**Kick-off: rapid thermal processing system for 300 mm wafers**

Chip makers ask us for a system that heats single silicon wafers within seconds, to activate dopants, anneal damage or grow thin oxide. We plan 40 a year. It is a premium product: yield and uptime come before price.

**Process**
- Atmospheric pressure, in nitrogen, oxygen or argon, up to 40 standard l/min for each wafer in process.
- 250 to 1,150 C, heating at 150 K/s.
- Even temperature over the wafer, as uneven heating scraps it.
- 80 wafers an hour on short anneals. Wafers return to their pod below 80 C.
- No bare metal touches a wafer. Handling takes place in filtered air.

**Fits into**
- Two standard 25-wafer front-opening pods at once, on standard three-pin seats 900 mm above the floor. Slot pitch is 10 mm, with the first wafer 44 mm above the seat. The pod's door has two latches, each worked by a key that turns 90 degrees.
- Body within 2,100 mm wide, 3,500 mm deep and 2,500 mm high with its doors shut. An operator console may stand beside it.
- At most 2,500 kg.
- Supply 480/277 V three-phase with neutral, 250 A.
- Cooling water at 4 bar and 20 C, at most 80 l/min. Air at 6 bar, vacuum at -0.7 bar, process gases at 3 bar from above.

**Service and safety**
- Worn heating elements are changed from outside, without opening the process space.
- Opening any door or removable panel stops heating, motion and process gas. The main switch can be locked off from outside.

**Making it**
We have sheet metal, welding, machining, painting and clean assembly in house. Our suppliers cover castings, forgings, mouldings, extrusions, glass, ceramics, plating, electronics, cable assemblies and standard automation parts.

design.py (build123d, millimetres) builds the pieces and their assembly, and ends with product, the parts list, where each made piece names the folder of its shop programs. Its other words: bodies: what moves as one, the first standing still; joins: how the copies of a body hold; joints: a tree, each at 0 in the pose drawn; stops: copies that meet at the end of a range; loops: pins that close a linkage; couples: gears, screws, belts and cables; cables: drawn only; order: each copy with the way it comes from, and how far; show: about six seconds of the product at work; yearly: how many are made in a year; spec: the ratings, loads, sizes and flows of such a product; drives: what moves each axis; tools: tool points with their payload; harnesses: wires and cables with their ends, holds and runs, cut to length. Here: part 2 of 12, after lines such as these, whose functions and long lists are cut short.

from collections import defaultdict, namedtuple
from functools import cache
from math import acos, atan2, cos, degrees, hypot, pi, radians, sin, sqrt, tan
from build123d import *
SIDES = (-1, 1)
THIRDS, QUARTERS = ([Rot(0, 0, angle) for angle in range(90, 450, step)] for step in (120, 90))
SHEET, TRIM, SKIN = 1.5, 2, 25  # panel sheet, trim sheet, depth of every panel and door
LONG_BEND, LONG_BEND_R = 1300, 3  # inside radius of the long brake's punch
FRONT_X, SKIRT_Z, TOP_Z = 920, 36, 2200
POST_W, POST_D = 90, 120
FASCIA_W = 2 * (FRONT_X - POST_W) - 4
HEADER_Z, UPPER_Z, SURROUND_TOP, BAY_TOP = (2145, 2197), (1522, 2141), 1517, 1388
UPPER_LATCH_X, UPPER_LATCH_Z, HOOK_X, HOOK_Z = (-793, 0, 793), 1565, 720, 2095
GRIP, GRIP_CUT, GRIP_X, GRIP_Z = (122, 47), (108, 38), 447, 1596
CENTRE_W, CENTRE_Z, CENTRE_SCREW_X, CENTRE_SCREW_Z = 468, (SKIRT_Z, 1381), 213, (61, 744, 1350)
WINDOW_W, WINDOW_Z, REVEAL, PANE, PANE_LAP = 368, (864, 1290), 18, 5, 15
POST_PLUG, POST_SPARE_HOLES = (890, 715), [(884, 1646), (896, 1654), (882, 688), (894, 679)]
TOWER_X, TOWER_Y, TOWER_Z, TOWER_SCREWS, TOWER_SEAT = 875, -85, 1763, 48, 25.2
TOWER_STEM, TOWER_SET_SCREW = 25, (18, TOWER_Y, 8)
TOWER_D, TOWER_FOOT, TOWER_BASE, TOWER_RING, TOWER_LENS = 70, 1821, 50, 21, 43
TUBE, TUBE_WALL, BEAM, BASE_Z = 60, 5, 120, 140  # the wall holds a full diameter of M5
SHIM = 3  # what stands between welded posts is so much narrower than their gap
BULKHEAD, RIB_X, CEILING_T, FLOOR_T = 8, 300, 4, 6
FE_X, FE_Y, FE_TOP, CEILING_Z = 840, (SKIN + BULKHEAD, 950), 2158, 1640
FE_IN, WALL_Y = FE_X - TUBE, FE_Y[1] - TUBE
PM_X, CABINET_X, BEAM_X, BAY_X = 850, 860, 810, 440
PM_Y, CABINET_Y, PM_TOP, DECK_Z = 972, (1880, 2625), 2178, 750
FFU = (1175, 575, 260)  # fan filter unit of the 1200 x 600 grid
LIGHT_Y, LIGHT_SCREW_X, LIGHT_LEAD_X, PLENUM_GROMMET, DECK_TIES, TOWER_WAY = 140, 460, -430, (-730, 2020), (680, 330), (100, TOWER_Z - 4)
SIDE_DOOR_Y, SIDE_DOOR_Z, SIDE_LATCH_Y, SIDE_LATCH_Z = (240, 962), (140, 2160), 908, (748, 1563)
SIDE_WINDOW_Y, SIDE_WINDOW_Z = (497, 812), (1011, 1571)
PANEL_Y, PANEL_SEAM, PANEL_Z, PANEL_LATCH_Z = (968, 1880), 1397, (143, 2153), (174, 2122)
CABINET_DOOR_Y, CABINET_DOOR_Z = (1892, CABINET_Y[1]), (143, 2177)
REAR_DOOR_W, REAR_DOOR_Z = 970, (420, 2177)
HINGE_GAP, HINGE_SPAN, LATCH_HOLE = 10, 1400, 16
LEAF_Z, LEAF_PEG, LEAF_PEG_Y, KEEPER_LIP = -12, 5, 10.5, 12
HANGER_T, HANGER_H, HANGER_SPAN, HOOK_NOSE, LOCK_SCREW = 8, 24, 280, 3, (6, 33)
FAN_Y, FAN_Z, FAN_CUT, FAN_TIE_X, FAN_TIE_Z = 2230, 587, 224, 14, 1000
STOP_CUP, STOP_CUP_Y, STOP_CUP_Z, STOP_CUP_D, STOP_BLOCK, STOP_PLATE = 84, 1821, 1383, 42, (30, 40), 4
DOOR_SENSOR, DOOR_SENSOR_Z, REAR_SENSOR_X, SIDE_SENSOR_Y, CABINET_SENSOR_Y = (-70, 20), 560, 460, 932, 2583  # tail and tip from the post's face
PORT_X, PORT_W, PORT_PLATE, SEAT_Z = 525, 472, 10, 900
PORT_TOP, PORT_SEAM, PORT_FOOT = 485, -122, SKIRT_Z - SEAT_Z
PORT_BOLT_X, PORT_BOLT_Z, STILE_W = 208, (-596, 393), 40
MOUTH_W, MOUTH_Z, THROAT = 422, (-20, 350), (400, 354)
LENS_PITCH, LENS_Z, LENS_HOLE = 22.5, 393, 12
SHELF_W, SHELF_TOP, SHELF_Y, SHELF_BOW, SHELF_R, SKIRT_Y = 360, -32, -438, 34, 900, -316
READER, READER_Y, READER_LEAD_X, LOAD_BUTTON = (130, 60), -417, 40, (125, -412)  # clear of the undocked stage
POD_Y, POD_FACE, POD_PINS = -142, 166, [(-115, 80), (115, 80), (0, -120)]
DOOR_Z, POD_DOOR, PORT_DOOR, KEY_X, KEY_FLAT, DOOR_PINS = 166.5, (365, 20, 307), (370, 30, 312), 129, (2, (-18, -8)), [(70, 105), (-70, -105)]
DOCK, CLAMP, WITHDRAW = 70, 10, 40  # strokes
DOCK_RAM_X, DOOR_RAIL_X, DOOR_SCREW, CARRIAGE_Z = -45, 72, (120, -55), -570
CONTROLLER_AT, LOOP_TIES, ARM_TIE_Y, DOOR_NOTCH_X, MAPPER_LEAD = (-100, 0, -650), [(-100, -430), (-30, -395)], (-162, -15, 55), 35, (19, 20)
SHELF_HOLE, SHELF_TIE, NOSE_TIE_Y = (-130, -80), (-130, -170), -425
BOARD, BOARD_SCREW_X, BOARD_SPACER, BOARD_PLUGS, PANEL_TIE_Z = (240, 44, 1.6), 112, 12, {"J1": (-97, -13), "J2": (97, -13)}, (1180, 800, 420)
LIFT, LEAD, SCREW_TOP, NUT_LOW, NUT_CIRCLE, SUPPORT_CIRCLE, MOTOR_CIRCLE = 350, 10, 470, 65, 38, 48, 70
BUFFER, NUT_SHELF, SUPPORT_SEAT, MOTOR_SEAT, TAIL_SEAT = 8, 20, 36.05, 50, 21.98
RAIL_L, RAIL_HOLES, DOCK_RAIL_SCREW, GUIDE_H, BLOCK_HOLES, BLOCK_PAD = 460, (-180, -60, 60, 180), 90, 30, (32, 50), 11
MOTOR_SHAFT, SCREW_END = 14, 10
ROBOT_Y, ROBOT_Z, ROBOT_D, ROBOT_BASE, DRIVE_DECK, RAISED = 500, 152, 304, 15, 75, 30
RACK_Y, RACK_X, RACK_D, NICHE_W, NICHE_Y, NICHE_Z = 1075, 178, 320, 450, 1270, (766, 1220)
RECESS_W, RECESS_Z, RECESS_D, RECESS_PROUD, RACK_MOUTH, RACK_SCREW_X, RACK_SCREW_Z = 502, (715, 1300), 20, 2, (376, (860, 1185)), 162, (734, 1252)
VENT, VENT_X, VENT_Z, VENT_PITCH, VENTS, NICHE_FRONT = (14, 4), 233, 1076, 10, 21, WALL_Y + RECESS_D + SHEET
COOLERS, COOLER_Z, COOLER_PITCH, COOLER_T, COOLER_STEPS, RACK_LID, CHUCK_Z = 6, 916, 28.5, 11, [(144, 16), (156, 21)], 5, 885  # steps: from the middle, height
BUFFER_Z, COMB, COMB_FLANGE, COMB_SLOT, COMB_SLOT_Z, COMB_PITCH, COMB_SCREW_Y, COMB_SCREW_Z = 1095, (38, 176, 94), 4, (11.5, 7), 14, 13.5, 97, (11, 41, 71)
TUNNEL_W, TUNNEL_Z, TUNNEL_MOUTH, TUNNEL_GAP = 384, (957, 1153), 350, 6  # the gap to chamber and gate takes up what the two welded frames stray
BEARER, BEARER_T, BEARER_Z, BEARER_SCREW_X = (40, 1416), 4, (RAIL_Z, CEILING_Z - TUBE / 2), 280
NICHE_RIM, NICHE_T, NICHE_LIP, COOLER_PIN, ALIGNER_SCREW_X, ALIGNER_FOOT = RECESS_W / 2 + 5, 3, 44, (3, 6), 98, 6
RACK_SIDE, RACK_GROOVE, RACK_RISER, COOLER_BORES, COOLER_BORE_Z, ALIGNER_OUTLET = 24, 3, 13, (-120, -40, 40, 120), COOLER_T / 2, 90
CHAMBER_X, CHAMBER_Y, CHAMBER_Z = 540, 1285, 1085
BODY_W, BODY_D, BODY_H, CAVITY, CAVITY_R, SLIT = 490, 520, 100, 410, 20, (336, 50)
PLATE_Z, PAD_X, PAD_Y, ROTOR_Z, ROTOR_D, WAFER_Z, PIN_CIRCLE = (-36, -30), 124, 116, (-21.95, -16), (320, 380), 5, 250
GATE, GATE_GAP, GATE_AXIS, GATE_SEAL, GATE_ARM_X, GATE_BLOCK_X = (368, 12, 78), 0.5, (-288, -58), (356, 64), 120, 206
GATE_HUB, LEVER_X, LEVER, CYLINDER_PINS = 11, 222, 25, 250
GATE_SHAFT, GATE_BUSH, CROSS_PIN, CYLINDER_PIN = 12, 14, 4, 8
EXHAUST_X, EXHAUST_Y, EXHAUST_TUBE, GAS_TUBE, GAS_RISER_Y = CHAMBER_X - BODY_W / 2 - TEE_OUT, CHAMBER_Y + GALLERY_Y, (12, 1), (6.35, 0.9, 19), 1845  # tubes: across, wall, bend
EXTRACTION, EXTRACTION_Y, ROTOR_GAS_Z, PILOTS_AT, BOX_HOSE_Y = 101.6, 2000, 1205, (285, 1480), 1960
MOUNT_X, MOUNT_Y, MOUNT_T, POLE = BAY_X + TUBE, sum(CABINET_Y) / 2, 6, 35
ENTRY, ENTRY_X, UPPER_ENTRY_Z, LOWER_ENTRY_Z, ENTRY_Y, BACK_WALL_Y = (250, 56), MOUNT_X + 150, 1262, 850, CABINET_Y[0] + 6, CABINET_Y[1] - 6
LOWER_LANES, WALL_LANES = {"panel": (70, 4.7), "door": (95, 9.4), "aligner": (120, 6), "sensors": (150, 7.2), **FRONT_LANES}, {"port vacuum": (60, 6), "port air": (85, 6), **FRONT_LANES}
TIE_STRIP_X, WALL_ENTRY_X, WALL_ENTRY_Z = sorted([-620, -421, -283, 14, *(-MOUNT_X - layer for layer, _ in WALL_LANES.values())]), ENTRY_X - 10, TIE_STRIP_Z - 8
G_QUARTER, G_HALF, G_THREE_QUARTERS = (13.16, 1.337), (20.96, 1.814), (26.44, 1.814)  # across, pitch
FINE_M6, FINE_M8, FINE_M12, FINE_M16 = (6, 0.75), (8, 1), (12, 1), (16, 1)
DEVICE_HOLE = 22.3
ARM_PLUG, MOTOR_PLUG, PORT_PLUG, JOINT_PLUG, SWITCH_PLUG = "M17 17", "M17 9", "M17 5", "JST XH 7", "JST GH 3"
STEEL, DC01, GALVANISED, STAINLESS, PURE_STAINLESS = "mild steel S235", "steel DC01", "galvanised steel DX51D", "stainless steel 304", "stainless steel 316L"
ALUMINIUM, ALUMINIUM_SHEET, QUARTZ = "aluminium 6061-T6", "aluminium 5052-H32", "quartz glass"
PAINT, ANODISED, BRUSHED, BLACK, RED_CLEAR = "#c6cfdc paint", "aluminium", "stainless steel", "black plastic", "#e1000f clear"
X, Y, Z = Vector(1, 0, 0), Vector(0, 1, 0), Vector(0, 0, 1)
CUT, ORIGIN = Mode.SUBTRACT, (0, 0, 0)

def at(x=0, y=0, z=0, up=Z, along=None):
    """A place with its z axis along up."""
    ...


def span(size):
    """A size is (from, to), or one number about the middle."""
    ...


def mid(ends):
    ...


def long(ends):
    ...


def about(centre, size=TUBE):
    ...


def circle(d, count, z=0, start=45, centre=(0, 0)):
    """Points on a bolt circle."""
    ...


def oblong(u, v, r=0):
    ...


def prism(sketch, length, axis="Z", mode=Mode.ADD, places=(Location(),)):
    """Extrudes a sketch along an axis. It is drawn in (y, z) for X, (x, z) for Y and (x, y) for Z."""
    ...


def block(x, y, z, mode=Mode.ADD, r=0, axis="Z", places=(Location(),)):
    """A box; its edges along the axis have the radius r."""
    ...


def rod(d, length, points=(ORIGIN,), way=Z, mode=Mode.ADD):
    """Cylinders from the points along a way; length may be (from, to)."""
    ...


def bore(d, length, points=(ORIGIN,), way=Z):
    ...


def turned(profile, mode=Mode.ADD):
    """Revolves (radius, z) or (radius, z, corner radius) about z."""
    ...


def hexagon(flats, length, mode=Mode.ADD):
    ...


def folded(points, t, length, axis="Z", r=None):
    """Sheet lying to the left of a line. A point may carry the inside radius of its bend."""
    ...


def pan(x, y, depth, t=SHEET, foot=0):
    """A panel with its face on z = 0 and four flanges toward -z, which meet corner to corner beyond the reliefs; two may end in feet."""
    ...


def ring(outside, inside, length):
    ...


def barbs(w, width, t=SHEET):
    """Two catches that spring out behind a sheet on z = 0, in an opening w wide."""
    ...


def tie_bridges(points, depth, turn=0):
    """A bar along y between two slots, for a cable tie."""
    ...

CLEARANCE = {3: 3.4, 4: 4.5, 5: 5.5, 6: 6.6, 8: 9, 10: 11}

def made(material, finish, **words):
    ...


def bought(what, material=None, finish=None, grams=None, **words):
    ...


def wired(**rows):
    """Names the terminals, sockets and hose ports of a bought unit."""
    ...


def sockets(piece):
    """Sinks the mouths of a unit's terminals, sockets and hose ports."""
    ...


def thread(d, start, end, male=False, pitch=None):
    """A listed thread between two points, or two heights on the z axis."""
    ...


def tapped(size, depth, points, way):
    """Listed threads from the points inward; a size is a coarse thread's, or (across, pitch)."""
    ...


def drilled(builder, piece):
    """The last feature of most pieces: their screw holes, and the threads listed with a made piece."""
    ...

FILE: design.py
# ---------------------------------------------------------------- fascia


def trim_post(side, piece):
    """Built about its outer front corner."""
    line = [(-POST_W, SKIN - 2), (-POST_W, 0), (0, 0), (0, POST_D), (FE_X + SKIN + 3 - FRONT_X, POST_D)]
    on_front = lambda points: [(side * (x - FRONT_X), 0, z - SKIRT_Z) for x, z in points]
    with BuildPart() as p:
        folded([(side * x, y) for x, y in line][::side], TRIM, (0, TOP_Z - SKIRT_Z))
        bore(30, TRIM, on_front([(TOWER_X, TOWER_Z)]), Y)
        bore(DEVICE_HOLE, TRIM, on_front([POST_PLUG]), Y)
        bore(4, TRIM, on_front(POST_SPARE_HOLES + [(TOWER_X, TOWER_Z + k * TOWER_SCREWS / 2) for k in SIDES]), Y)  # the tower fits either post
        drilled(p, piece)
    return p.part


@made(DC01, PAINT)
def make_left_trim_post():
    return trim_post(-1, "Left trim post")


@made(DC01, PAINT)
def make_right_trim_post():
    return trim_post(1, "Right trim post")


@made(DC01, PAINT)
def make_post_cap():
    with BuildPart() as p:
        block(POST_W - 2 * TRIM, POST_D - 2 * TRIM, (-TRIM, 0), r=LONG_BEND_R)
    return p.part


def hole_plug(head, hole):
    with BuildPart() as p:
        turned([(0, 0), (hole / 2 - 1.2, 0), (hole / 2 - 1.2, -7), (hole / 2 - 0.4, -7), (hole / 2 + 0.4, -TRIM), (hole / 2, -TRIM), (hole / 2, 0), (head / 2, 0), (head / 2, 2, 1.5), (0, 2)])
    return p.part


@bought("snap-in blanking plug for a 30 hole", "PA6", BLACK, 4)
def make_tower_hole_plug():
    return hole_plug(37, 30)


@bought("snap-in blanking plug for a 22 hole", "PA6", BLACK, 3)
def make_blanking_plug():
    return hole_plug(30, DEVICE_HOLE)


@made(DC01, PAINT)
def make_header():
    with BuildPart() as p:
        folded([(POST_D, long(HEADER_Z)), (0, long(HEADER_Z)), (0, 0), (SKIN - 2, 0)], TRIM, FASCIA_W, "X")
    return p.part


@made(DC01, PAINT)
def make_surround():
    with BuildPart() as p:
        folded([(SKIN - 2, SURROUND_TOP), (0, SURROUND_TOP), (0, SKIRT_Z)], TRIM, FASCIA_W, "X")
        block(PORT_W + 5, (0, TRIM), (0, BAY_TOP), CUT, places=[(side * PORT_X, 0) for side in SIDES])
        block(CENTRE_W + 8, (0, TRIM), (0, BAY_TOP), CUT)
    return p.part


@made(STAINLESS, BRUSHED)
def make_weld_boss():
    with BuildPart() as p:
        rod(12, SKIN - TRIM)
        drilled(p, "Weld boss")
    return p.part


@made(DC01, PAINT)
def make_upper_panel():
    with BuildPart() as p:
        pan(FASCIA_W, long(UPPER_Z), SKIN)
        block(*GRIP_CUT, (-SHEET, 0), CUT, r=2, places=[(side * GRIP_X, GRIP_Z - mid(UPPER_Z)) for side in SIDES])
        latch_holes([(x, UPPER_LATCH_Z - mid(UPPER_Z)) for x in UPPER_LATCH_X])
    return p.part


@made(DC01, PAINT)
def make_panel_hook():
    """An angle, spot-welded behind a panel's face (z = 0); its web hangs on a keeper's lip, and its nose drops 3 behind it."""
    with BuildPart() as p:
        folded([(-25, -SHEET - TRIM), (0, -SHEET - TRIM), (0, 2 - SKIN)], TRIM, (-36, 0), "X")
        prism([(0, -16.5), (HOOK_NOSE, -17.5), (HOOK_NOSE, 2 - SKIN), (0, 2 - SKIN)], (0, TRIM), "Y")
    return p.part


@bought("snap-in recessed grip 122 x 47", "ABS", BLACK, 35)
def make_recessed_grip():
    with BuildPart() as p:
        block(*GRIP, (0, 2.5), r=3)
        block(*GRIP_CUT, (-21, 0), r=2)
        block(GRIP_CUT[0] - 10, GRIP_CUT[1] - 4, (-19, 2.5), CUT, r=2)
        barbs(GRIP_CUT[0], 20)
    return p.part


@made(DC01, PAINT)
def make_centre_panel():
    with BuildPart() as p:
        pan(CENTRE_W, CENTRE_Z, SKIN)
        block(WINDOW_W, WINDOW_Z, (-SHEET, 0), CUT, r=1)
        drilled(p, "Centre panel")
    return p.part


@made(STEEL, PAINT)
def make_panel_sleeve():
    with BuildPart() as p:
        rod(14, SKIN - SHEET)
        bore(CLEARANCE[8], SKIN - SHEET)
    return p.part


@made(ALUMINIUM, PAINT)
def make_window_frame():
    with BuildPart() as p:
        block(WINDOW_W + 2 * PANE_LAP, long(WINDOW_Z) + 2 * PANE_LAP, (-REVEAL, 0), r=5)
        block(WINDOW_W, long(WINDOW_Z), (-REVEAL, 0), CUT, r=3.5)
    return p.part


def pane(w, h):
    with BuildPart() as p:
        block(w + 2 * PANE_LAP, h + 2 * PANE_LAP, (-PANE, 0), r=5)
    return p.part


@made("PC", RED_CLEAR)
def make_front_window():
    return pane(WINDOW_W, long(WINDOW_Z))


# ---------------------------------------------------------------- signal tower

TOWER = "signal tower 70, red, amber, green and buzzer, 24 V 5 W, on a 25 stem"


@made(ALUMINIUM, PAINT, threads=tapped(4, 8, [TOWER_SET_SCREW], -X))
def make_tower_bracket():
    with BuildPart() as p:
        prism([(-18, 0), (-18, TOWER_Y - 18, 17), (18, TOWER_Y - 18, 17), (18, 0)], 36)
        block(36, (-4, 0), 62)
        bore(TOWER_SEAT, (-12, 18), [(0, TOWER_Y, 0)])
        bore(12, -TOWER_Y, [(0, 0, -4)], -Y)  # cable way
        drilled(p, "Tower bracket")
    return p.part


@made(STEEL, PAINT)
def make_tower_nut_plate():
    with BuildPart() as p:
        block(40, TOWER_SCREWS + 22, (0, 4), r=3)
        bore(16, 4)
        drilled(p, "Tower nut plate")
    return p.part


@bought("ISO4026 M4x5", STAINLESS, BRUSHED)
def make_set_screw():
    with BuildPart() as p:
        turned([(0, -5), (1.25, -5), (2, -4.25), (2, 0), (0, 0)])
        hexagon(2, (-2, 0), CUT)
    return p.part


@bought(TOWER, ALUMINIUM, ANODISED, 30)
def make_tower_tube():
    with BuildPart() as p:
        rod(TOWER_STEM, (TOWER_Z - 12 - TOWER_FOOT, 0))
        bore(21, (TOWER_Z - 12 - TOWER_FOOT, 0))
        bore(12, 13, [(0, 0, TOWER_Z - 4 - TOWER_FOOT)], Y)
    return p.part


TOWER_TIERS = [TOWER_BASE + k * (TOWER_RING + TOWER_LENS) for k in range(5)]


@bought(TOWER, "PC", BLACK, 300)
@wired(leads=("lead", ORIGIN, -Z))
def make_tower_body():
    """Base, buzzer, and the rings between the lenses."""
    with BuildPart() as p:
        turned([(0, 0), (TOWER_D / 2, 0, 3), (TOWER_D / 2, TOWER_TIERS[1]), (0, TOWER_TIERS[1])])
        rod(TOWER_D - 10, TOWER_TIERS[-1])
        for z in TOWER_TIERS:
            turned([(0, z), (TOWER_D / 2 + 3, z, 2), (TOWER_D / 2 + 3, z + TOWER_RING, 2), (0, z + TOWER_RING)])
    return p.part


@bought(TOWER, "PC", "#12903a plastic", 40)
def make_green_tower_lamp():
    return ring(TOWER_D, TOWER_D - 10, TOWER_LENS)


@bought(TOWER, "PC", "#b04a1e plastic", 40)
def make_amber_tower_lamp():
    return ring(TOWER_D, TOWER_D - 10, TOWER_LENS)


@bought(TOWER, "PC", "#7d1524 plastic", 40)
def make_red_tower_lamp():
    return ring(TOWER_D, TOWER_D - 10, TOWER_LENS)


# ---------------------------------------------------------------- doors, side panels and roofs

LATCH = "snap-in key-locking quarter-turn cam latch 16, grip 16, with wave spring"
HINGE = "screw-on corner hinge 60, 180 degrees, door leaf with two snap-in locating pegs"


def latch_holes(points):
    block(LATCH_HOLE, LATCH_HOLE, (-SHEET, 0), CUT, r=4, places=points)


@bought(LATCH, "zinc", "chrome", 22)
def make_latch_housing():
    with BuildPart() as p:
        turned([(0, 0), (12, 0), (12, 2), (10, 5), (0, 5)])
        block(LATCH_HOLE, LATCH_HOLE, (-15.9, 0), r=4)
        barbs(LATCH_HOLE, 6)
        bore(15, (1, 5))
        bore(10.1, (-16, 5))
    return p.part


def key_head(z):
    rod(14.5, (z, z + 3))
    block(12, 4, (z + 3, z + 8), r=1.5)
    block(6, 1.4, (z + 2, z + 8), CUT)  # keyway


@bought(LATCH, "zinc", "chrome", 12)
def make_latch_spindle():
    with BuildPart() as p:
        rod(10, (-16, 1))
        key_head(1)
        block(7, 7, (-19, -16))
    return p.part


@bought("key-operated screw insert M6, grip 25, for the housing of a latch 16", STAINLESS, "chrome", 13, threads=[thread(LOCK_SCREW[0], -20, -LOCK_SCREW[1], True)])
def make_lock_screw():
    with BuildPart() as p:
        rod(LOCK_SCREW[0], (-LOCK_SCREW[1], 0))
        key_head(0)
    return p.part


@bought(LATCH, STEEL, "zinc steel", 9)
def make_latch_cam():
    with BuildPart() as p:
        prism([(-8, -8, 7), (22, -8, 5), (22, 8, 5), (-8, 8, 7)], (-19, -16))
        block(7, 7, (-19, -16), CUT)
    return p.part


@bought(HINGE, "zinc", "black paint", 85)
def make_hinge_frame_leaf():
    """The pin lies along y in the door's face; the door lies toward +x."""
    with BuildPart() as p:
        block((-10, 7), 84, (-SKIN, -20))
        prism([(-7, -SKIN), (7, -SKIN), (7, 7, 6.9), (-7, 7, 6.9)], 15, "Y", places=[(0, side * 22.5) for side in SIDES])
        block((-10, -7), 60, (-SKIN, -7))
        rod(6, span(30), way=Y)
        drilled(p, "Hinge frame leaf")
    return p.part


@bought(HINGE, "zinc", "black paint", 55)
def make_hinge_door_leaf():
    """Two slit pegs snap into the door's flange: they keep the leaf square to it, and the screw between them draws it tight."""
    pegs, inside = [(HINGE_GAP, side * LEAF_PEG_Y, LEAF_Z) for side in SIDES], HINGE_GAP + SHEET
    with BuildPart() as p:
        block((0, HINGE_GAP), 29.6, (-16.5, 0))
        block((0, HINGE_GAP + 4), 29.6, (0, 7))
        rod(13.6, span(29.6), way=Y)
        bore(6.1, span(30), way=Y)
        rod(LEAF_PEG - 0.1, SHEET, pegs, X)
        with Locations(*[at(inside, y, z, X) for _, y, z in pegs]):
            Cone(LEAF_PEG / 2 + 0.4, LEAF_PEG / 2 - 0.8, 3, align=(Align.CENTER, Align.CENTER, Align.MIN))
        block((HINGE_GAP, inside + 3), 29.6, about(LEAF_Z, 1.2), CUT)
        drilled(p, "Hinge door leaf")
    return p.part


def door_pan(width, height):
    """Built about the middle of its hinge line, with the holes for the leaves' pegs."""
    pan((HINGE_GAP, width), height, SKIN)
    bore(LEAF_PEG, SHEET, [(HINGE_GAP, end * HINGE_SPAN / 2 + side * LEAF_PEG_Y, LEAF_Z) for end in SIDES for side in SIDES], X)


def side_door(hand, piece):
    """The hand of a door is -1 where its y points down."""
    high = lambda z: hand * (z - mid(SIDE_DOOR_Z))
    with BuildPart() as p:
        door_pan(long(SIDE_DOOR_Y), long(SIDE_DOOR_Z))
        block(tuple(y - SIDE_DOOR_Y[0] for y in SIDE_WINDOW_Y), tuple(map(high, SIDE_WINDOW_Z)), (-SHEET, 0), CUT, r=1)
        latch_holes([(SIDE_LATCH_Y - SIDE_DOOR_Y[0], high(z)) for z in SIDE_LATCH_Z])
        drilled(p, piece)
    return p.part


@made(DC01, PAINT)
def make_left_side_door():
    return side_door(-1, "Left side door")


@made(DC01, PAINT)
def make_right_side_door():
    return side_door(1, "Right side door")


@made("PC", "#5a0a3c clear")
def make_side_window():
    return pane(long(SIDE_WINDOW_Y), long(SIDE_WINDOW_Z))


def cabinet_door(hand, piece):
    with BuildPart() as p:
        door_pan(long(CABINET_DOOR_Y), long(CABINET_DOOR_Z))
        block(FAN_CUT, FAN_CUT, (-SHEET, 0), CUT, r=2, places=[(FAN_Y - CABINET_DOOR_Y[0], hand * (FAN_Z - mid(CABINET_DOOR_Z)))])
        latch_holes([(long(CABINET_DOOR_Y) - TUBE / 2, 0)])
        drilled(p, piece)
    return p.part


@made(DC01, PAINT)
def make_left_cabinet_door():
    return cabinet_door(-1, "Left cabinet door")


@made(DC01, PAINT)
def make_right_cabinet_door():
    return cabinet_door(1, "Right cabinet door")


@bought("snap-in filter fan 255, 24 V 20 W, 230 m3/h", "ABS V0", "#aab6c4 plastic", 1600)
@wired(leads=("lead", (-FAN_CUT / 2, 0, -15), -X))
def make_filter_fan():
    with BuildPart() as p:
        block(250, 250, (0, 5), r=4)
        block(FAN_CUT, FAN_CUT, (-30, 0), r=2)
        rod(180, (-90, -30))
        block(220, 7, (1, 5), CUT, places=GridLocations(0, 15, 1, 15).locations)
        barbs(FAN_CUT, 120)
    return p.part


@bought("fail-safe inductive door sensor M12x1 x 90, 24 V, with lock nut and lead", "brass C360", "nickel", 70, threads=[thread(12, 0, DOOR_SENSOR[0], True, 1)])
@wired(lead=("lead", (0, 0, DOOR_SENSOR[0]), -Z))
def make_door_sensor():
    with BuildPart() as p:
        rod(12, DOOR_SENSOR)
        hexagon(17, (0, 4))
    return p.part


@made(DC01, PAINT)
def make_rear_door():
    with BuildPart() as p:
        door_pan(REAR_DOOR_W, long(REAR_DOOR_Z))
        latch_holes([(REAR_DOOR_W - TUBE / 2, 0)])
        block(120, 8, (-SHEET, 0), CUT, places=[Pos(REAR_DOOR_W / 2, 650) * place for place in GridLocations(150, 24, 4, 6)])
        drilled(p, "Rear door")
    return p.part


@made(DC01, PAINT)
def make_front_process_panel():
    with BuildPart() as p:
        pan(PANEL_SEAM - PANEL_Y[0] - 3, long(PANEL_Z), SKIN)
        latch_holes([(0, z - mid(PANEL_Z)) for z in PANEL_LATCH_Z])
    return p.part


def rear_process_panel(hand):
    with BuildPart() as p:
        pan(PANEL_Y[1] - PANEL_SEAM - 3, long(PANEL_Z), SKIN)
        latch_holes([(0, z - mid(PANEL_Z)) for z in PANEL_LATCH_Z])
        block(STOP_CUP - 2, STOP_CUP - 2, (-SHEET, 0), CUT, r=2, places=[(STOP_CUP_Y - mid((PANEL_SEAM, PANEL_Y[1])), hand * (STOP_CUP_Z - mid(PANEL_Z)))])
    return p.part


@made(DC01, PAINT)
def make_left_process_panel():
    return rear_process_panel(-1)


@made(DC01, PAINT)
def make_right_process_panel():
    return rear_process_panel(1)


SUNK_STOP = "emergency stop button, 2 NC 24 V, in a snap-in yellow recess"


@made(STEEL, PAINT)
def make_stop_bracket():
    """Welded to the cabinet's post, so the stop button stays on the frame when the panel lifts off"""
    with BuildPart() as p:
        block((-STOP_CUP / 2, CABINET_Y[0] - STOP_CUP_Y), STOP_CUP, (-STOP_PLATE, 0))
        block(*STOP_BLOCK, (-STOP_PLATE, 0), CUT, r=2)
    return p.part


@bought(SUNK_STOP, "ABS", "#d0a90c plastic", 70)
@wired(contacts=("ferrule", (0, 0, -33), -Z, 4, 6))
def make_stop_recess():
    with BuildPart() as p:
        block(STOP_CUP, STOP_CUP, (0, STOP_CUP_D - 2.5), r=2)
        block(STOP_CUP - 4, STOP_CUP - 4, (2, STOP_CUP_D), CUT, r=2)
        block(*STOP_BLOCK, (-33, 0), r=2)
        barbs(STOP_BLOCK[0], 20, STOP_PLATE)
        sockets("Stop recess")
    return p.part


def mushroom(d, high):
    with BuildPart() as p:
        turned([(0, 0), (13, 0), (13, high - 12), (d / 2, high - 12), (d / 2, high - 2, 4), (0, high)])
    return p.part


@bought(SUNK_STOP, "PA6", "#c8203c plastic", 25)
def make_side_emergency_stop():
    return mushroom(38, 32)


@made(DC01, PAINT)
def make_front_roof():
    with BuildPart() as p:
        block(2 * FE_X - 2, long(FE_Y) - 2, (0, TRIM))
        block(240, 10, (0, TRIM), CUT, places=GridLocations(280, 30, 4, 18).locations)  # air intake
        drilled(p, "Front roof")
    return p.part


@made(DC01, PAINT)
def make_process_roof():
    x, y, drop = PM_X + SKIN, long(PANEL_Y) / 2, -22
    with BuildPart() as p:
        folded([(x, drop), (x, 0), (-x, 0), (-x, drop)], TRIM, (2 * TRIM - y, y), "Y", TRIM)
        folded([(y, 0), (-y, 0), (-y, drop)], TRIM, 2 * x - 4 * TRIM, "X", TRIM)
        block(200, 8, (-TRIM, 0), CUT, r=3, places=[Pos(0, 150) * place for place in GridLocations(230, 24, 2, 8)])  # heat exhaust
        bore(24, (-TRIM, 0), [(x, GAS_RISER_Y - mid(PANEL_Y), 0) for x in SUPPLY_X])
        bore(20.5, (-TRIM, 0), [(side * EXHAUST_X, EXHAUST_Y - mid(PANEL_Y), 0) for side in SIDES])
        drilled(p, "Process roof")
    return p.part


@made(DC01, PAINT)
def make_cabinet_roof():
    with BuildPart() as p:
        block(2 * CABINET_X - 2, long(CABINET_Y) - 2, (0, TRIM), r=5)
        block(200, 8, (0, TRIM), CUT, r=3, places=GridLocations(1300, 30, 2, 12).locations)
        bore(EXTRACTION + 0.2, TRIM, [(0, EXTRACTION_Y - MOUNT_Y, 0)])
        drilled(p, "Cabinet roof")
    return p.part


# ---------------------------------------------------------------- clean room of the front end


PORT_LANES, FLOOR_BANDS, FLOOR_BARS = [lane for lane in WALL_LANES if lane.startswith("port")], (587, 320), (-500, -180, 180)
CROSSINGS = {"robot arm": 775, "robot lift": 800, **{lane: 200 - 22 * k for k, lane in enumerate(("port bus", "port power", "port vacuum", "port air"))}}  # y of the lines that cross the floor


@made(STAINLESS, BRUSHED)
def make_perforated_floor():
    with BuildPart() as p:
        block(2 * FE_IN - 4, long(FE_Y) - 4, (0, TRIM))
        block(370, 370, (0, TRIM), CUT, r=10, places=[(0, ROBOT_Y - mid(FE_Y))])
        block(12, 2 * TUBE + 4, (0, TRIM), CUT, places=[(side * RIB_X, -long(FE_Y) / 2) for side in SIDES])
        block(10, 170, (0, TRIM), CUT, places=[Pos(side * 480, 0) * place for side in SIDES for place in GridLocations(40, 275, 13, 3)])
        tie_bridges([(-MOUNT_X - WALL_LANES[lane][0], y - mid(FE_Y)) for lane in PORT_LANES for y in FLOOR_BANDS], (0, TRIM))
        tie_bridges([(x, y - mid(FE_Y)) for lane, y in CROSSINGS.items() for x in FLOOR_BARS[:2 + (lane in PORT_LANES)]], (0, TRIM), 90)
        drilled(p, "Perforated floor")
    return p.part


@made(STAINLESS, BRUSHED)
def make_filter_deck():
    with BuildPart() as p:
        block(2 * FE_IN - 4, long(FE_Y) - 4, (0, CEILING_T))
        block(FFU[0] - 40, FFU[1] - 40, (0, CEILING_T), CUT, r=10)
        bore(16, CEILING_T, [(LIGHT_LEAD_X, LIGHT_Y - mid(FE_Y), 0)])
        tie_bridges([(PLENUM_GROMMET[0], y - mid(FE_Y)) for y in DECK_TIES], (0, CEILING_T))
        drilled(p, "Filter deck")
    return p.part


@bought("fan filter unit 1175 x 575, ULPA U15, 230 V 250 W, 1000 m3/h, speed held by its own room pressure sensor", ALUMINIUM_SHEET, ANODISED, 30000)
@wired(supply=(PORT_PLUG, (-FFU[0] / 2, 210, 200), -X))
def make_fan_filter_unit():
    with BuildPart() as p:
        block(FFU[0], FFU[1], (0, FFU[2]))
        block(FFU[0] - 44, FFU[1] - 44, (-CEILING_T, 0), r=12)  # its face screen drops into the deck's opening
        turned([(150, FFU[2]), (180, FFU[2]), (180, FFU[2] + 20), (165, FFU[2] + 20)])
        turned([(60, FFU[2] - 60), (150, FFU[2] - 60), (150, FFU[2]), (60, FFU[2])], CUT)
        sockets("Fan filter unit")
    return p.part


@bought("LED light bar 900, red, 24 V 12 W", "PC", "white plastic", 450)
@wired(supply=("ferrule", (LIGHT_LEAD_X, 0, 0), -Z, 2, 5))
def make_light_bar():
    with BuildPart() as p:
        block(900, 30, (0, 20), r=6, axis="X")
        block(940, 16, (0, 3))
        block(8, CLEARANCE[4], (0, 3), CUT, r=2.2, places=[(side * LIGHT_SCREW_X, 0) for side in SIDES])
    return p.part


@made(STAINLESS, BRUSHED)
def make_rear_wall():
    with BuildPart() as p:
        pan((SHIM - FE_IN, FE_IN), (BASE_Z + 6, CEILING_Z - TUBE - 1), 34)
        block(TUNNEL_MOUTH, (TUNNEL_Z[0] + 3, TUNNEL_Z[1] - 3), (-SHEET, 0), CUT, r=2, places=[(side * CHAMBER_X, 0) for side in SIDES])
        block(RECESS_W + 2, about(mid(RECESS_Z), long(RECESS_Z) + 2), (-SHEET, 0), CUT, r=1)
        block(*ENTRY, (-SHEET, 0), CUT, r=4, places=[(-WALL_ENTRY_X, WALL_ENTRY_Z)])
        drilled(p, "Rear wall")
    return p.part


TUNNEL_L = CHAMBER_Y - BODY_D / 2 - WALL_Y - SHEET - TUNNEL_GAP
TUNNEL_SHAFT = (CHAMBER_Y + GATE_AXIS[0] - WALL_Y - SHEET, CHAMBER_Z + GATE_AXIS[1] - TUNNEL_Z[0])


@made(STAINLESS, BRUSHED)
def make_gate_tunnel():
    x, (shaft_y, shaft_z), notch = TUNNEL_W / 2, TUNNEL_SHAFT, GATE_SHAFT + 2 * TUNNEL_GAP
    with BuildPart() as p:
        folded([(x, 0), (x, long(TUNNEL_Z)), (-x, long(TUNNEL_Z)), (-x, 0)], SHEET, (0, TUNNEL_L), "Y")
        block(TUNNEL_W, (shaft_y - notch / 2, TUNNEL_L + 10), notch, CUT, r=8, axis="X", places=[(0, 0, shaft_z)])
    return p.part


@made(STAINLESS, "blackened steel")
def make_tunnel_floor():
    """Its apron rises toward the gate's shield; hot gas from the slit is drawn off behind it."""
    y, z = TUNNEL_SHAFT[0] - GATE_HUB - 5, TUNNEL_SHAFT[1] - GATE_HUB - 2 - TUNNEL_GAP
    with BuildPart() as p:
        folded([(0, 0), (y, 0), (y, z)], SHEET, TUNNEL_W - 2 * SHEET, "X")
    return p.part


@made(STAINLESS, BRUSHED)
def make_niche_wall():
    x, deep = NICHE_W / 2, NICHE_Y - NICHE_FRONT
    with BuildPart() as p:
        folded([(x, 0), (x, deep), (-x, deep), (-x, 0)], SHEET, (0, long(NICHE_Z)))
    return p.part


def niche_blank():
    """Its lip takes the screws of the rack's front, and its two ears reach the bearers."""
    deep = NICHE_Y - NICHE_FRONT + NICHE_T
    folded([(deep, 0), (0, 0), (0, -NICHE_LIP)], NICHE_T, 2 * NICHE_RIM, "X")
    for side in SIDES:
        block((side * (NICHE_W / 2 + NICHE_T), side * NICHE_W), (FE_Y[1] - NICHE_FRONT, 2 * deep), (-NICHE_T, 0), CUT, r=5)


@made(STAINLESS, BRUSHED)
def make_niche_plate():
    y = RACK_Y - NICHE_FRONT
    with BuildPart() as p:
        niche_blank()
        bore(20, (-NICHE_T, 0), [(side * (RACK_X + RACK_RISER), y, 0) for side in SIDES])  # water
        bore(60, (-NICHE_T, 0), [(0, y + ALIGNER_OUTLET, 0)])  # the aligner's cable and hose
        drilled(p, "Niche plate")
    return p.part


@made(STAINLESS, BRUSHED)
def make_niche_roof():
    with BuildPart() as p:
        niche_blank()
        drilled(p, "Niche roof")
    return p.part


@made(STAINLESS, BRUSHED)
def make_niche_bearer():
    """A channel on each side of the niche, welded to its plate, its roof and the wall, and screwed to the frame's rails below and above.
    The two carry rack and aligner, 750 N and 150 N m, and let them tip by 0.02 degrees."""
    (flange, length), deep = BEARER, TUBE - SHEET + BEARER_T
    with BuildPart() as p:
        folded([(flange, deep), (0, deep), (0, 0), (flange, 0)], BEARER_T, length)
        block((2 * BEARER_T + 2, flange), (deep - BEARER_T, deep), long(BEARER_Z) + 40, r=5, axis="Y")
        drilled(p, "Niche bearer")
    return p.part

@made(STAINLESS, BRUSHED)
def make_rack_front():
    """A tray that is sunk into the wall, its four rims toward the robot: the recessed surround of the rack's mouth."""
    with BuildPart() as p:
        pan(RECESS_W, RECESS_Z, SHEET + RECESS_D + RECESS_PROUD)
        block(*RACK_MOUTH, (-SHEET, 0), CUT, r=3)
        block(*VENT, (-SHEET, 0), CUT, places=[Pos(0, VENT_Z) * place for place in GridLocations(2 * VENT_X, VENT_PITCH, 2, VENTS)])
        drilled(p, "Rack front")
    return p.part


*COOLER_LEVELS, LID_LEVEL = [COOLER_Z - NICHE_Z[0] + k * COOLER_PITCH for k in range(COOLERS + 1)]
COOLER_W = 2 * (RACK_X + RACK_GROOVE)


@made(ALUMINIUM, ANODISED, threads=tapped(G_QUARTER, 12, [(RACK_RISER, 0, 0)], Z))
def make_rack_side():
    """Water rises in one side, crosses the shelves from a header in each groove, and falls in the other."""
    grooves = [(0, 0, z) for z in COOLER_LEVELS]
    with BuildPart() as p:
        block((0, RACK_SIDE), RACK_D, (0, long(NICHE_Z) - 10))
        block((0, RACK_GROOVE), RACK_D, (0, COOLER_STEPS[-1][1] + 0.1), CUT, places=grooves)
        block((0, RACK_GROOVE), RACK_D, (LID_LEVEL, LID_LEVEL + RACK_LID + 0.1), CUT)
        block((0, RACK_SIDE), 18, (3, COMB[2]), CUT, r=7, axis="X", places=[(0, side * 121, BUFFER_Z - NICHE_Z[0]) for side in SIDES])  # air for the buffer
        block((0, RACK_RISER - 2), 2 * COOLER_BORES[-1] + 6, (COOLER_BORE_Z - 3, COOLER_BORE_Z + 3), CUT, r=3, axis="X", places=grooves)
        with Locations(at(RACK_RISER, 0, 0, Z, -X)):
            Cylinder(11.8 / 2, COOLER_LEVELS[-1] + 12, align=(Align.CENTER, Align.CENTER, Align.MIN), mode=CUT)  # the riser, at the tapping size of its G1/4
        drilled(p, "Rack side")
    return p.part


@made(ALUMINIUM, ANODISED)
def make_cooling_shelf():
    """A hard anodised trough with two steps at each side: the lower lies 1 under the wafer's rim, the upper keeps it from straying.
    The wafer lies on three pins, 6 over this shelf and 10.7 under the next, and cools from 600 to 70 C in two and a half minutes:
    six shelves take 140 wafers an hour. The blade passes between the pins."""
    with BuildPart() as p:
        block(COOLER_W, RACK_D, (0, COOLER_T))
        for x, high in COOLER_STEPS:
            prism([(x, -RACK_D / 2, 4), (COOLER_W / 2, -RACK_D / 2), (COOLER_W / 2, RACK_D / 2), (x, RACK_D / 2, 4)], (0, high), places=QUARTERS[1::2])
        rod(*COOLER_PIN, circle(PIN_CIRCLE, 3, COOLER_T, 90))
        bore(6, span(COOLER_W), [(0, y, COOLER_BORE_Z) for y in COOLER_BORES], X)  # water
    return p.part


@made(ALUMINIUM, ANODISED)
def make_rack_lid():
    """Over the top shelf: it takes that wafer's heat to the cooled sides, and keeps it from the buffer."""
    with BuildPart() as p:
        block(COOLER_W, RACK_D, (0, RACK_LID), r=2)
    return p.part


@made("PEEK", "#8c8078 plastic")
def make_buffer_comb():
    """Six places for dummy wafers; a flange at each end takes three screws."""
    (w, length, high), (deep, gap) = COMB, COMB_SLOT
    with BuildPart() as p:
        block((-w, 0), length, (0, high))
        block((-COMB_FLANGE, 0), 2 * COMB_SCREW_Y + 16, (0, high))
        block((-w, deep - w), length, (0, gap), CUT, places=[(0, 0, COMB_SLOT_Z + COMB_PITCH * k) for k in range(6)])
        drilled(p, "Buffer comb")
    return p.part


ALIGNER = "wafer prealigner 300, servo motor with encoder, vacuum chuck, edge sensor, 24 V 40 W"


@bought(ALIGNER, ALUMINIUM, ANODISED, 4800)
@wired(control=("M12 8", (-14, ALIGNER_OUTLET, 0), -Z), vacuum=("fitting", (14, ALIGNER_OUTLET, 0), -Z))
def make_aligner_case():
    with BuildPart() as p:
        block(170, (-100, 180), (0, 84), r=10)
        block(2 * ALIGNER_SCREW_X + 20, 40, (0, ALIGNER_FOOT), r=4)  # screwed down from the clean room
        prism([(158, 84), (180, 84), (180, 142), (135, 142), (135, 130), (158, 130)], 40, "X")
        bore(30.2, (54, 84))
        sockets("Aligner case")
        drilled(p, "Aligner case")
    return p.part


@bought(ALIGNER, "PEEK", BLACK, 120)
def make_aligner_chuck():
    top = CHUCK_Z - NICHE_Z[0]
    with BuildPart() as p:
        rod(30, (54, top))
        rod(70, (top - 8, top))
    return p.part


# ---------------------------------------------------------------- lift set

GUIDE = "profile ball rail size 20 x 460 with long block"
SHORT_GUIDE = "profile ball rail size 20 x 200 with long block"
DOOR_GUIDE = "profile ball rail size 20 x 200 with long preloaded block"
BALL_SCREW = "ball screw 16 x 10 with flange nut, ends machined"
SUPPORT = "fixed support unit 12 with paired angular contact bearings and lock nut"
SERVO = "servo motor 60 frame, 230 V 200 W, 0.64 N m, absolute encoder, brake 1.3 N m"


def guide_rail(length, reach):
    """It has a hole every 60; the light loads need a screw in half of them."""
    holes = [(0, y, 0) for y in range(-reach, reach + 1, 60)]
    with BuildPart() as p:
        block(20, length, (0, 17.5))
        bore(4, span(length), [(side * 10, 0, 12) for side in SIDES], Y)
        bore(6, 9, holes)
        bore(9.5, (9, 17.5), holes)
    return p.part


def guide_block(piece):
    with BuildPart() as p:
        block(44, 92, (4.6, GUIDE_H))
        block(20.1, 92, (0, 17.55), CUT)
        rod(3.9, span(92), [(side * 10, 0, 12) for side in SIDES], Y)
        drilled(p, piece)
    return p.part


@bought(GUIDE, "bearing steel 100Cr6", "steel", 1020)
def make_lift_rail():
    return guide_rail(RAIL_L, RAIL_HOLES[-1])


@bought(GUIDE, "bearing steel 100Cr6", "steel", 390)
def make_lift_block():
    return guide_block("Lift block")


@bought(SHORT_GUIDE, "bearing steel 100Cr6", "steel", 440)
def make_dock_rail():
    return guide_rail(200, DOCK_RAIL_SCREW)


@bought(SHORT_GUIDE, "bearing steel 100Cr6", "steel", 390)
def make_dock_block():
    return guide_block("Dock block")


@bought(DOOR_GUIDE, "bearing steel 100Cr6", "steel", 440)
def make_door_rail():
    return guide_rail(200, DOCK_RAIL_SCREW)


@bought(DOOR_GUIDE, "bearing steel 100Cr6", "steel", 390)
def make_door_block():
    """Carries the port door: 12 N m of its weight, and 46 N m more while it pulls the pod's door out."""
    return guide_block("Door block")


def shaft_flat(d, length):
    block((d / 2 - 0.5, d / 2), d, length, CUT)


@bought(BALL_SCREW, "hardened shaft steel", "steel", 720)
def make_ball_screw():
    with BuildPart() as p:
        rod(SCREW_END, (-38, -12))
        rod(12.02, (-12, 20))
        rod(16, (20, SCREW_TOP - 7))
        rod(8.005, (SCREW_TOP - 7, SCREW_TOP))  # bearing 608, k5
        shaft_flat(SCREW_END, (-38, -12))
    return p.part


@bought(BALL_SCREW, "bearing steel 100Cr6", "steel", 210)
def make_ball_nut():
    with BuildPart() as p:
        rod(48, (-10, 0))
        rod(28, (-42, -10))
        rod(7, (23, 29), [(0, 0, -5)], -Y)  # grease nipple
        rod(4, (29, 34), [(0, 0, -5)], -Y)
        rod(6.5, (34, 38), [(0, 0, -5)], -Y)
        bore(16.1, (-42, 0))
        drilled(p, "Ball nut")
    return p.part


@bought(SUPPORT, "steel C45", "blackened steel", 260)
def make_screw_support():
    with BuildPart() as p:
        block(52, 52, (0, 15), r=6)
        rod(36, (-10, 0))
        bore(20.1, (-10, 15))
        drilled(p, "Screw support")
    return p.part


@bought(SUPPORT, "bearing steel 100Cr6", "steel", 50)
def make_support_inner_ring():
    return ring(20, 12, (-12, 20))


@bought("buffer ring 34 x 22 x 8", "rubber PU", "black rubber", 5)
def make_lift_buffer():
    return ring(34, 22, BUFFER)


@bought("BEARING 608")
def make_tail_bearing_inner():
    return ring(12.5, 8, 7)


@bought("BEARING 608")
def make_tail_bearing_outer():
    return ring(22, 12.6, 7)


@bought(SERVO, ALUMINIUM, "black paint", 1350)
@wired(power=(MOTOR_PLUG, (-30, 0, -100), -X))
def make_lift_motor():
    with BuildPart() as p:
        block(60, 60, (-120, 0), r=3)
        block(13, 13, (-120, -8), CUT, places=circle(MOTOR_CIRCLE, 4))
        rod(49.95, 3)
        bore(MOTOR_SHAFT + 0.1, (-40, 3))
        sockets("Lift motor")
        drilled(p, "Lift motor")
    return p.part


@bought(SERVO, "steel C45", "steel", 84)
def make_lift_motor_shaft():
    with BuildPart() as p:
        rod(MOTOR_SHAFT, (-40, 30))
        shaft_flat(MOTOR_SHAFT, (12, 30))
    return p.part


def flatted_bore(d, length, flat=0.5):
    """A bore for a shaft with a flat toward +x."""
    x = d / 2 - flat
    y = sqrt(d * d / 4 - x * x)
    prism(Face(Wire([Edge.make_three_point_arc((x, y), (-d / 2, 0), (x, -y)), Edge.make_line((x, -y), (x, y))])), length, mode=CUT)


@bought("bellows coupling 32 x 38, clamp hubs, bores 14 and 10 with flat", ALUMINIUM, ANODISED, 55)
def make_shaft_coupling():
    with BuildPart() as p:
        turned([(0, 0), (16, 0), (16, 13), (13, 13), (13, 25), (16, 25), (16, 38), (0, 38)])
        flatted_bore(MOTOR_SHAFT, (0, 19))
        flatted_bore(SCREW_END, (19, 38))
    return p.part


# ---------------------------------------------------------------- load port

LENS_X = [(k - 4) * LENS_PITCH for k in range(9)]
LENS_COLOURS = ("green", "red", "white", "amber", "green", "red", "amber", "amber", "white")
BOARD_Y = PORT_PLATE + BOARD_SPACER + BOARD[2]
POD_SENSOR = (22, 0, MOUTH_Z[1] + 7)
FLARE, FLARE_R, FLARE_DEPTH = (MOUTH_W - 4, long(MOUTH_Z) - 4), 4.5, 21


@made(ALUMINIUM, PAINT, threads=tapped(FINE_M6, PORT_PLATE, [POD_SENSOR], Y) + tapped(3, 7.5, [(side * BOARD_SCREW_X, PORT_PLATE, LENS_Z) for side in SIDES], -Y))
def make_port_upper_plate():
    with BuildPart() as p:
        block(PORT_W, (0, PORT_PLATE), (PORT_SEAM + 1, PORT_TOP))
        block(MOUTH_W, (0, PORT_PLATE), MOUTH_Z, CUT, r=3.5, axis="Y")
        bore(LENS_HOLE, PORT_PLATE, [(x, 0, LENS_Z) for x in LENS_X], Y)
        drilled(p, "Port upper plate")
    return p.part


@made(ALUMINIUM, PAINT)
def make_port_lower_plate():
    """Built about the door carriage's lowest place."""
    with BuildPart() as p:
        block(PORT_W, (0, PORT_PLATE), (PORT_FOOT - CARRIAGE_Z, PORT_SEAM - 1 - CARRIAGE_Z))
        block(26, (0, PORT_PLATE), (-35, LIFT + 48), CUT, r=6, axis="Y")  # for the door arm
        block(90, (0, PORT_PLATE), 70, CUT, r=6, axis="Y", places=[Pos(0, 0, -CARRIAGE_Z) * Pos(*CONTROLLER_AT)])  # the controller's sockets
        bore(5, PORT_PLATE, [(x + side * 5, 0, z - CARRIAGE_Z) for x, z in LOOP_TIES for side in SIDES], Y)  # cable ties
        drilled(p, "Port lower plate")
    return p.part


@made(ALUMINIUM, ANODISED)
def make_port_stile():
    with BuildPart() as p:
        block(STILE_W, SKIN - PORT_PLATE, (PORT_FOOT, PORT_TOP))
        block((-STILE_W, (MOUTH_W + STILE_W - PORT_W) / 2), SKIN - PORT_PLATE, MOUTH_Z, CUT, r=3.5, axis="Y")
        drilled(p, "Port stile")
    return p.part


@made(ALUMINIUM, ANODISED)
def make_port_frame():
    """The flared recess that the pod docks into; the port door closes its flange."""
    w, h = MOUTH_W - 0.4, long(MOUTH_Z) - 0.4
    with BuildPart() as p:
        block(w, h, (-SKIN, 0), r=3.5)
        block(MOUTH_W + 28, long(MOUTH_Z) + 24, (-SKIN - 4, -SKIN), r=5)
        loft([oblong(*FLARE, FLARE_R), Pos(0, 0, -FLARE_DEPTH) * oblong(*THROAT, FLARE_R)], ruled=True, mode=CUT)
        block(*THROAT, (-SKIN, -FLARE_DEPTH), CUT, r=FLARE_R)
        block(PORT_DOOR[0] + 3, PORT_DOOR[2] + 3, (-SKIN - 4, 0), CUT, r=9, places=[(0, DOOR_Z - mid(MOUTH_Z))])
        bore(4, span(w), [(0, end * 170, -8) for end in SIDES], X)  # for the pegs of a shipping cover
        bore(4, h / 2, [(end * (THROAT[0] / 2 - FLARE_R - 3), 0, -8) for end in SIDES], Y)
        drilled(p, "Port frame")
    return p.part


def port_lens():
    r, tip = LENS_HOLE / 2, -PORT_PLATE - 3
    with BuildPart() as p:
        turned([(0, 0), (r - 1.2, 0), (r - 1.2, tip), (r - 0.4, tip), (r + 0.4, -PORT_PLATE), (r, -PORT_PLATE), (r, 0), (7, 0), (7, 3, 2.8), (0, 3)])
    return p.part


@bought("snap-in indicator lens 12, green", "PC", "#1fa32e plastic", 1)
def make_green_lens():
    return port_lens()


@bought("snap-in indicator lens 12, red", "PC", "#96202e plastic", 1)
def make_red_lens():
    return port_lens()


@bought("snap-in indicator lens 12, amber", "PC", "#b87848 plastic", 1)
def make_amber_lens():
    return port_lens()


@bought("snap-in indicator lens 12, white", "PC", "white plastic", 1)
def make_white_lens():
    return port_lens()


@bought("reflex light sensor M6x0.75, 24 V, PNP", "PBT-GF30", BLACK, 4, threads=[thread(6, 0, -12, True, 0.75)])
@wired(leads=("lead", (0, 0, -12), -Z))
def make_pod_sensor():
    with BuildPart() as p:
        turned([(0, -12), (3, -12), (3, 0), (4, 0), (4, 3, 1), (0, 3)])
    return p.part


@bought("plunger switch M8x1, travel 3, switches at 1, 1 NO 24 V, with leads", STAINLESS, BRUSHED, 6, threads=[thread(8, 0, -8, True, 1)])
@wired(leads=("lead", (0, 0, -8), -Z))
def make_seat_switch():
    with BuildPart() as p:
        turned([(0, -8), (4, -8), (4, 3), (2, 3), (2, 5.9, 1.5), (0, 5.9)])
        hexagon(10, (0, 3))
    return p.part


@made("FR4", "green plastic")
def make_indicator_board():
    with BuildPart() as p:
        block(*BOARD[:2], (0, BOARD[2]), r=2)
        drilled(p, "Indicator board")
    return p.part


@bought("hexagon standoff M3 x 12, male and female", "brass C360", "nickel", 2.5, threads=[thread(3, 0, -6, True)])
def make_board_spacer():
    with BuildPart() as p:
        hexagon(5.5, (0, BOARD_SPACER))
        rod(3, (-6, 0))
        drilled(p, "Board spacer")
    return p.part


@made(ALUMINIUM, ANODISED)
def make_shelf_cheek():
    """Built about the middle of its outer face; floor and top lie in the rebates."""
    high = (SHELF_TOP - PORT_SEAM) / 2
    web = high - PORT_PLATE
    with BuildPart() as p:
        prism([(0, -high), (0, high), (-4, high), (-4, web), (-16, web), (-16, -web), (-4, -web), (-4, -high)], (SHELF_Y + 4, 0), "Y")
        drilled(p, "Shelf cheek")
    return p.part


def shelf_plate():
    x = SHELF_W / 2 - 4
    prism([(-x, 0), (-x, SHELF_Y + 1), (0, SHELF_Y - SHELF_BOW + 2, SHELF_R), (x, SHELF_Y + 1), (x, 0)], (-PORT_PLATE, 0))


@made(ALUMINIUM, ANODISED)
def make_shelf_floor():
    with BuildPart() as p:
        shelf_plate()
        bore(40, (-PORT_PLATE, 0), [(*SHELF_HOLE, 0)])  # cables and air
        bore(5, (-PORT_PLATE, 0), [(SHELF_TIE[0] + side * 5, SHELF_TIE[1], 0) for side in SIDES])
        bore(5, (-PORT_PLATE, 0), [(0, NOSE_TIE_Y + side * 5, 0) for side in SIDES])
        drilled(p, "Shelf floor")
    return p.part


@made(ALUMINIUM, ANODISED, threads=tapped(FINE_M16, PORT_PLATE, [(*LOAD_BUTTON, 0)], -Z))
def make_shelf_top():
    with BuildPart() as p:
        shelf_plate()
        block(120, (POD_Y - DOCK - 100, POD_Y + 52), (-PORT_PLATE, 0), CUT, r=6)  # for the saddle and the clamp's hoses
        block(*READER, (-7, 0), CUT, r=6, places=[(0, READER_Y)])
        bore(36, (-PORT_PLATE, 0), [(READER_LEAD_X, READER_Y, 0)])
        drilled(p, "Shelf top")
    return p.part


@bought("pod tag reader antenna 130 x 60, 134 kHz, self-adhesive", "ABS", BLACK, 60)
@wired(leads=("lead", (READER_LEAD_X, 0, 0), -Z))
def make_tag_reader():
    with BuildPart() as p:
        block(READER[0] - 1, READER[1] - 1, (0, 7.5), r=6)
    return p.part


@bought("flat piezo button M16x1, 24 V", STAINLESS, "white plastic", 15, threads=[thread(16, 0, -22, True, 1)])
@wired(leads=("lead", (0, 0, -22), -Z))
def make_load_button():
    with BuildPart() as p:
        turned([(0, -22), (8, -22), (8, 0), (11, 0), (10, 1.2), (0, 1.2)])
    return p.part


@made(STAINLESS, BRUSHED)
def make_shelf_nose():
    x = SHELF_W / 2 + SHEET
    with BuildPart() as p:
        folded([(-x, 20), (-x, 0), (0, -SHELF_BOW, SHELF_R), (x, 0), (x, 20)], SHEET, SHELF_TOP - PORT_SEAM)
        drilled(p, "Shelf nose")
    return p.part


@made(ALUMINIUM, ANODISED, threads=tapped(6, 12, [(DOCK_RAM_X, -46, -19)], Y))
def make_dock_saddle():
    with BuildPart() as p:
        block(114, 92, (0, BLOCK_PAD))
        block(110, 12, (BLOCK_PAD, 52), places=[(0, side * 40) for side in SIDES])
        block(24, (-46, -34), (-27, 0), places=[(DOCK_RAM_X, 0)])  # takes the cylinder's rod
        drilled(p, "Dock saddle")
    return p.part


def cylinder_case(piece, d, rod_d, stroke, w, h):
    """A flat air cylinder; its rod leaves at y = 0 toward +y."""
    with BuildPart() as p:
        block(w, (-stroke - 26, 0), h, r=2, axis="Y")
        bore(d, (-stroke - 18, -10), way=Y)
        bore(rod_d + 0.1, (-10, 0), way=Y)
        sockets(piece)
        drilled(p, piece)
    return p.part


def cylinder_rod(d, rod_d, out, end_d, end):
    with BuildPart() as p:
        rod(d - 0.1, (-18, -10), way=Y)
        rod(rod_d, (-10, out), way=Y)
        rod(end_d, (out, out + end), way=Y)
    return p.part


DOCK_CYLINDER = "air cylinder, bore 16, stroke 70, 6 bar, two reed switches"
CLAMP_CYLINDER = "flat air cylinder, bore 10, stroke 10, 6 bar, two reed switches"
DOCK_ROD, CLAMP_ROD, HOOK_Y, TOE_WAY = DOCK + 10, CLAMP + 5, -14, 10.5


@bought(DOCK_CYLINDER, ALUMINIUM, ANODISED, 150)
@wired(air=("fitting", (0, -DOCK - 26, -3), -Y, 2, 12), switches=(SWITCH_PLUG, (0, -DOCK - 26, 7), -Y))
def make_dock_cylinder():
    return cylinder_case("Dock cylinder", 16, 8, DOCK, 36, 22)


@bought(DOCK_CYLINDER, STAINLESS, "chrome", 45, threads=[thread(6, Y * DOCK_ROD, Y * (DOCK_ROD + 10), True)])
def make_dock_cylinder_rod():
    return cylinder_rod(16, 8, DOCK_ROD, 6, 10)


@bought(CLAMP_CYLINDER, ALUMINIUM, ANODISED, 28)
@wired(air=("fitting", (0, -CLAMP - 26, 2), -Y, 2, 7), switches=(SWITCH_PLUG, (0, -CLAMP - 26, -3), -Y))
def make_clamp_cylinder():
    return cylinder_case("Clamp cylinder", 10, 5, CLAMP, 26, 13)


@bought(CLAMP_CYLINDER, STAINLESS, "chrome", 8, threads=[thread(4, Y * CLAMP_ROD, Y * (CLAMP_ROD + 6), True)])
def make_clamp_cylinder_rod():
    return cylinder_rod(10, 5, CLAMP_ROD, 4, 6)
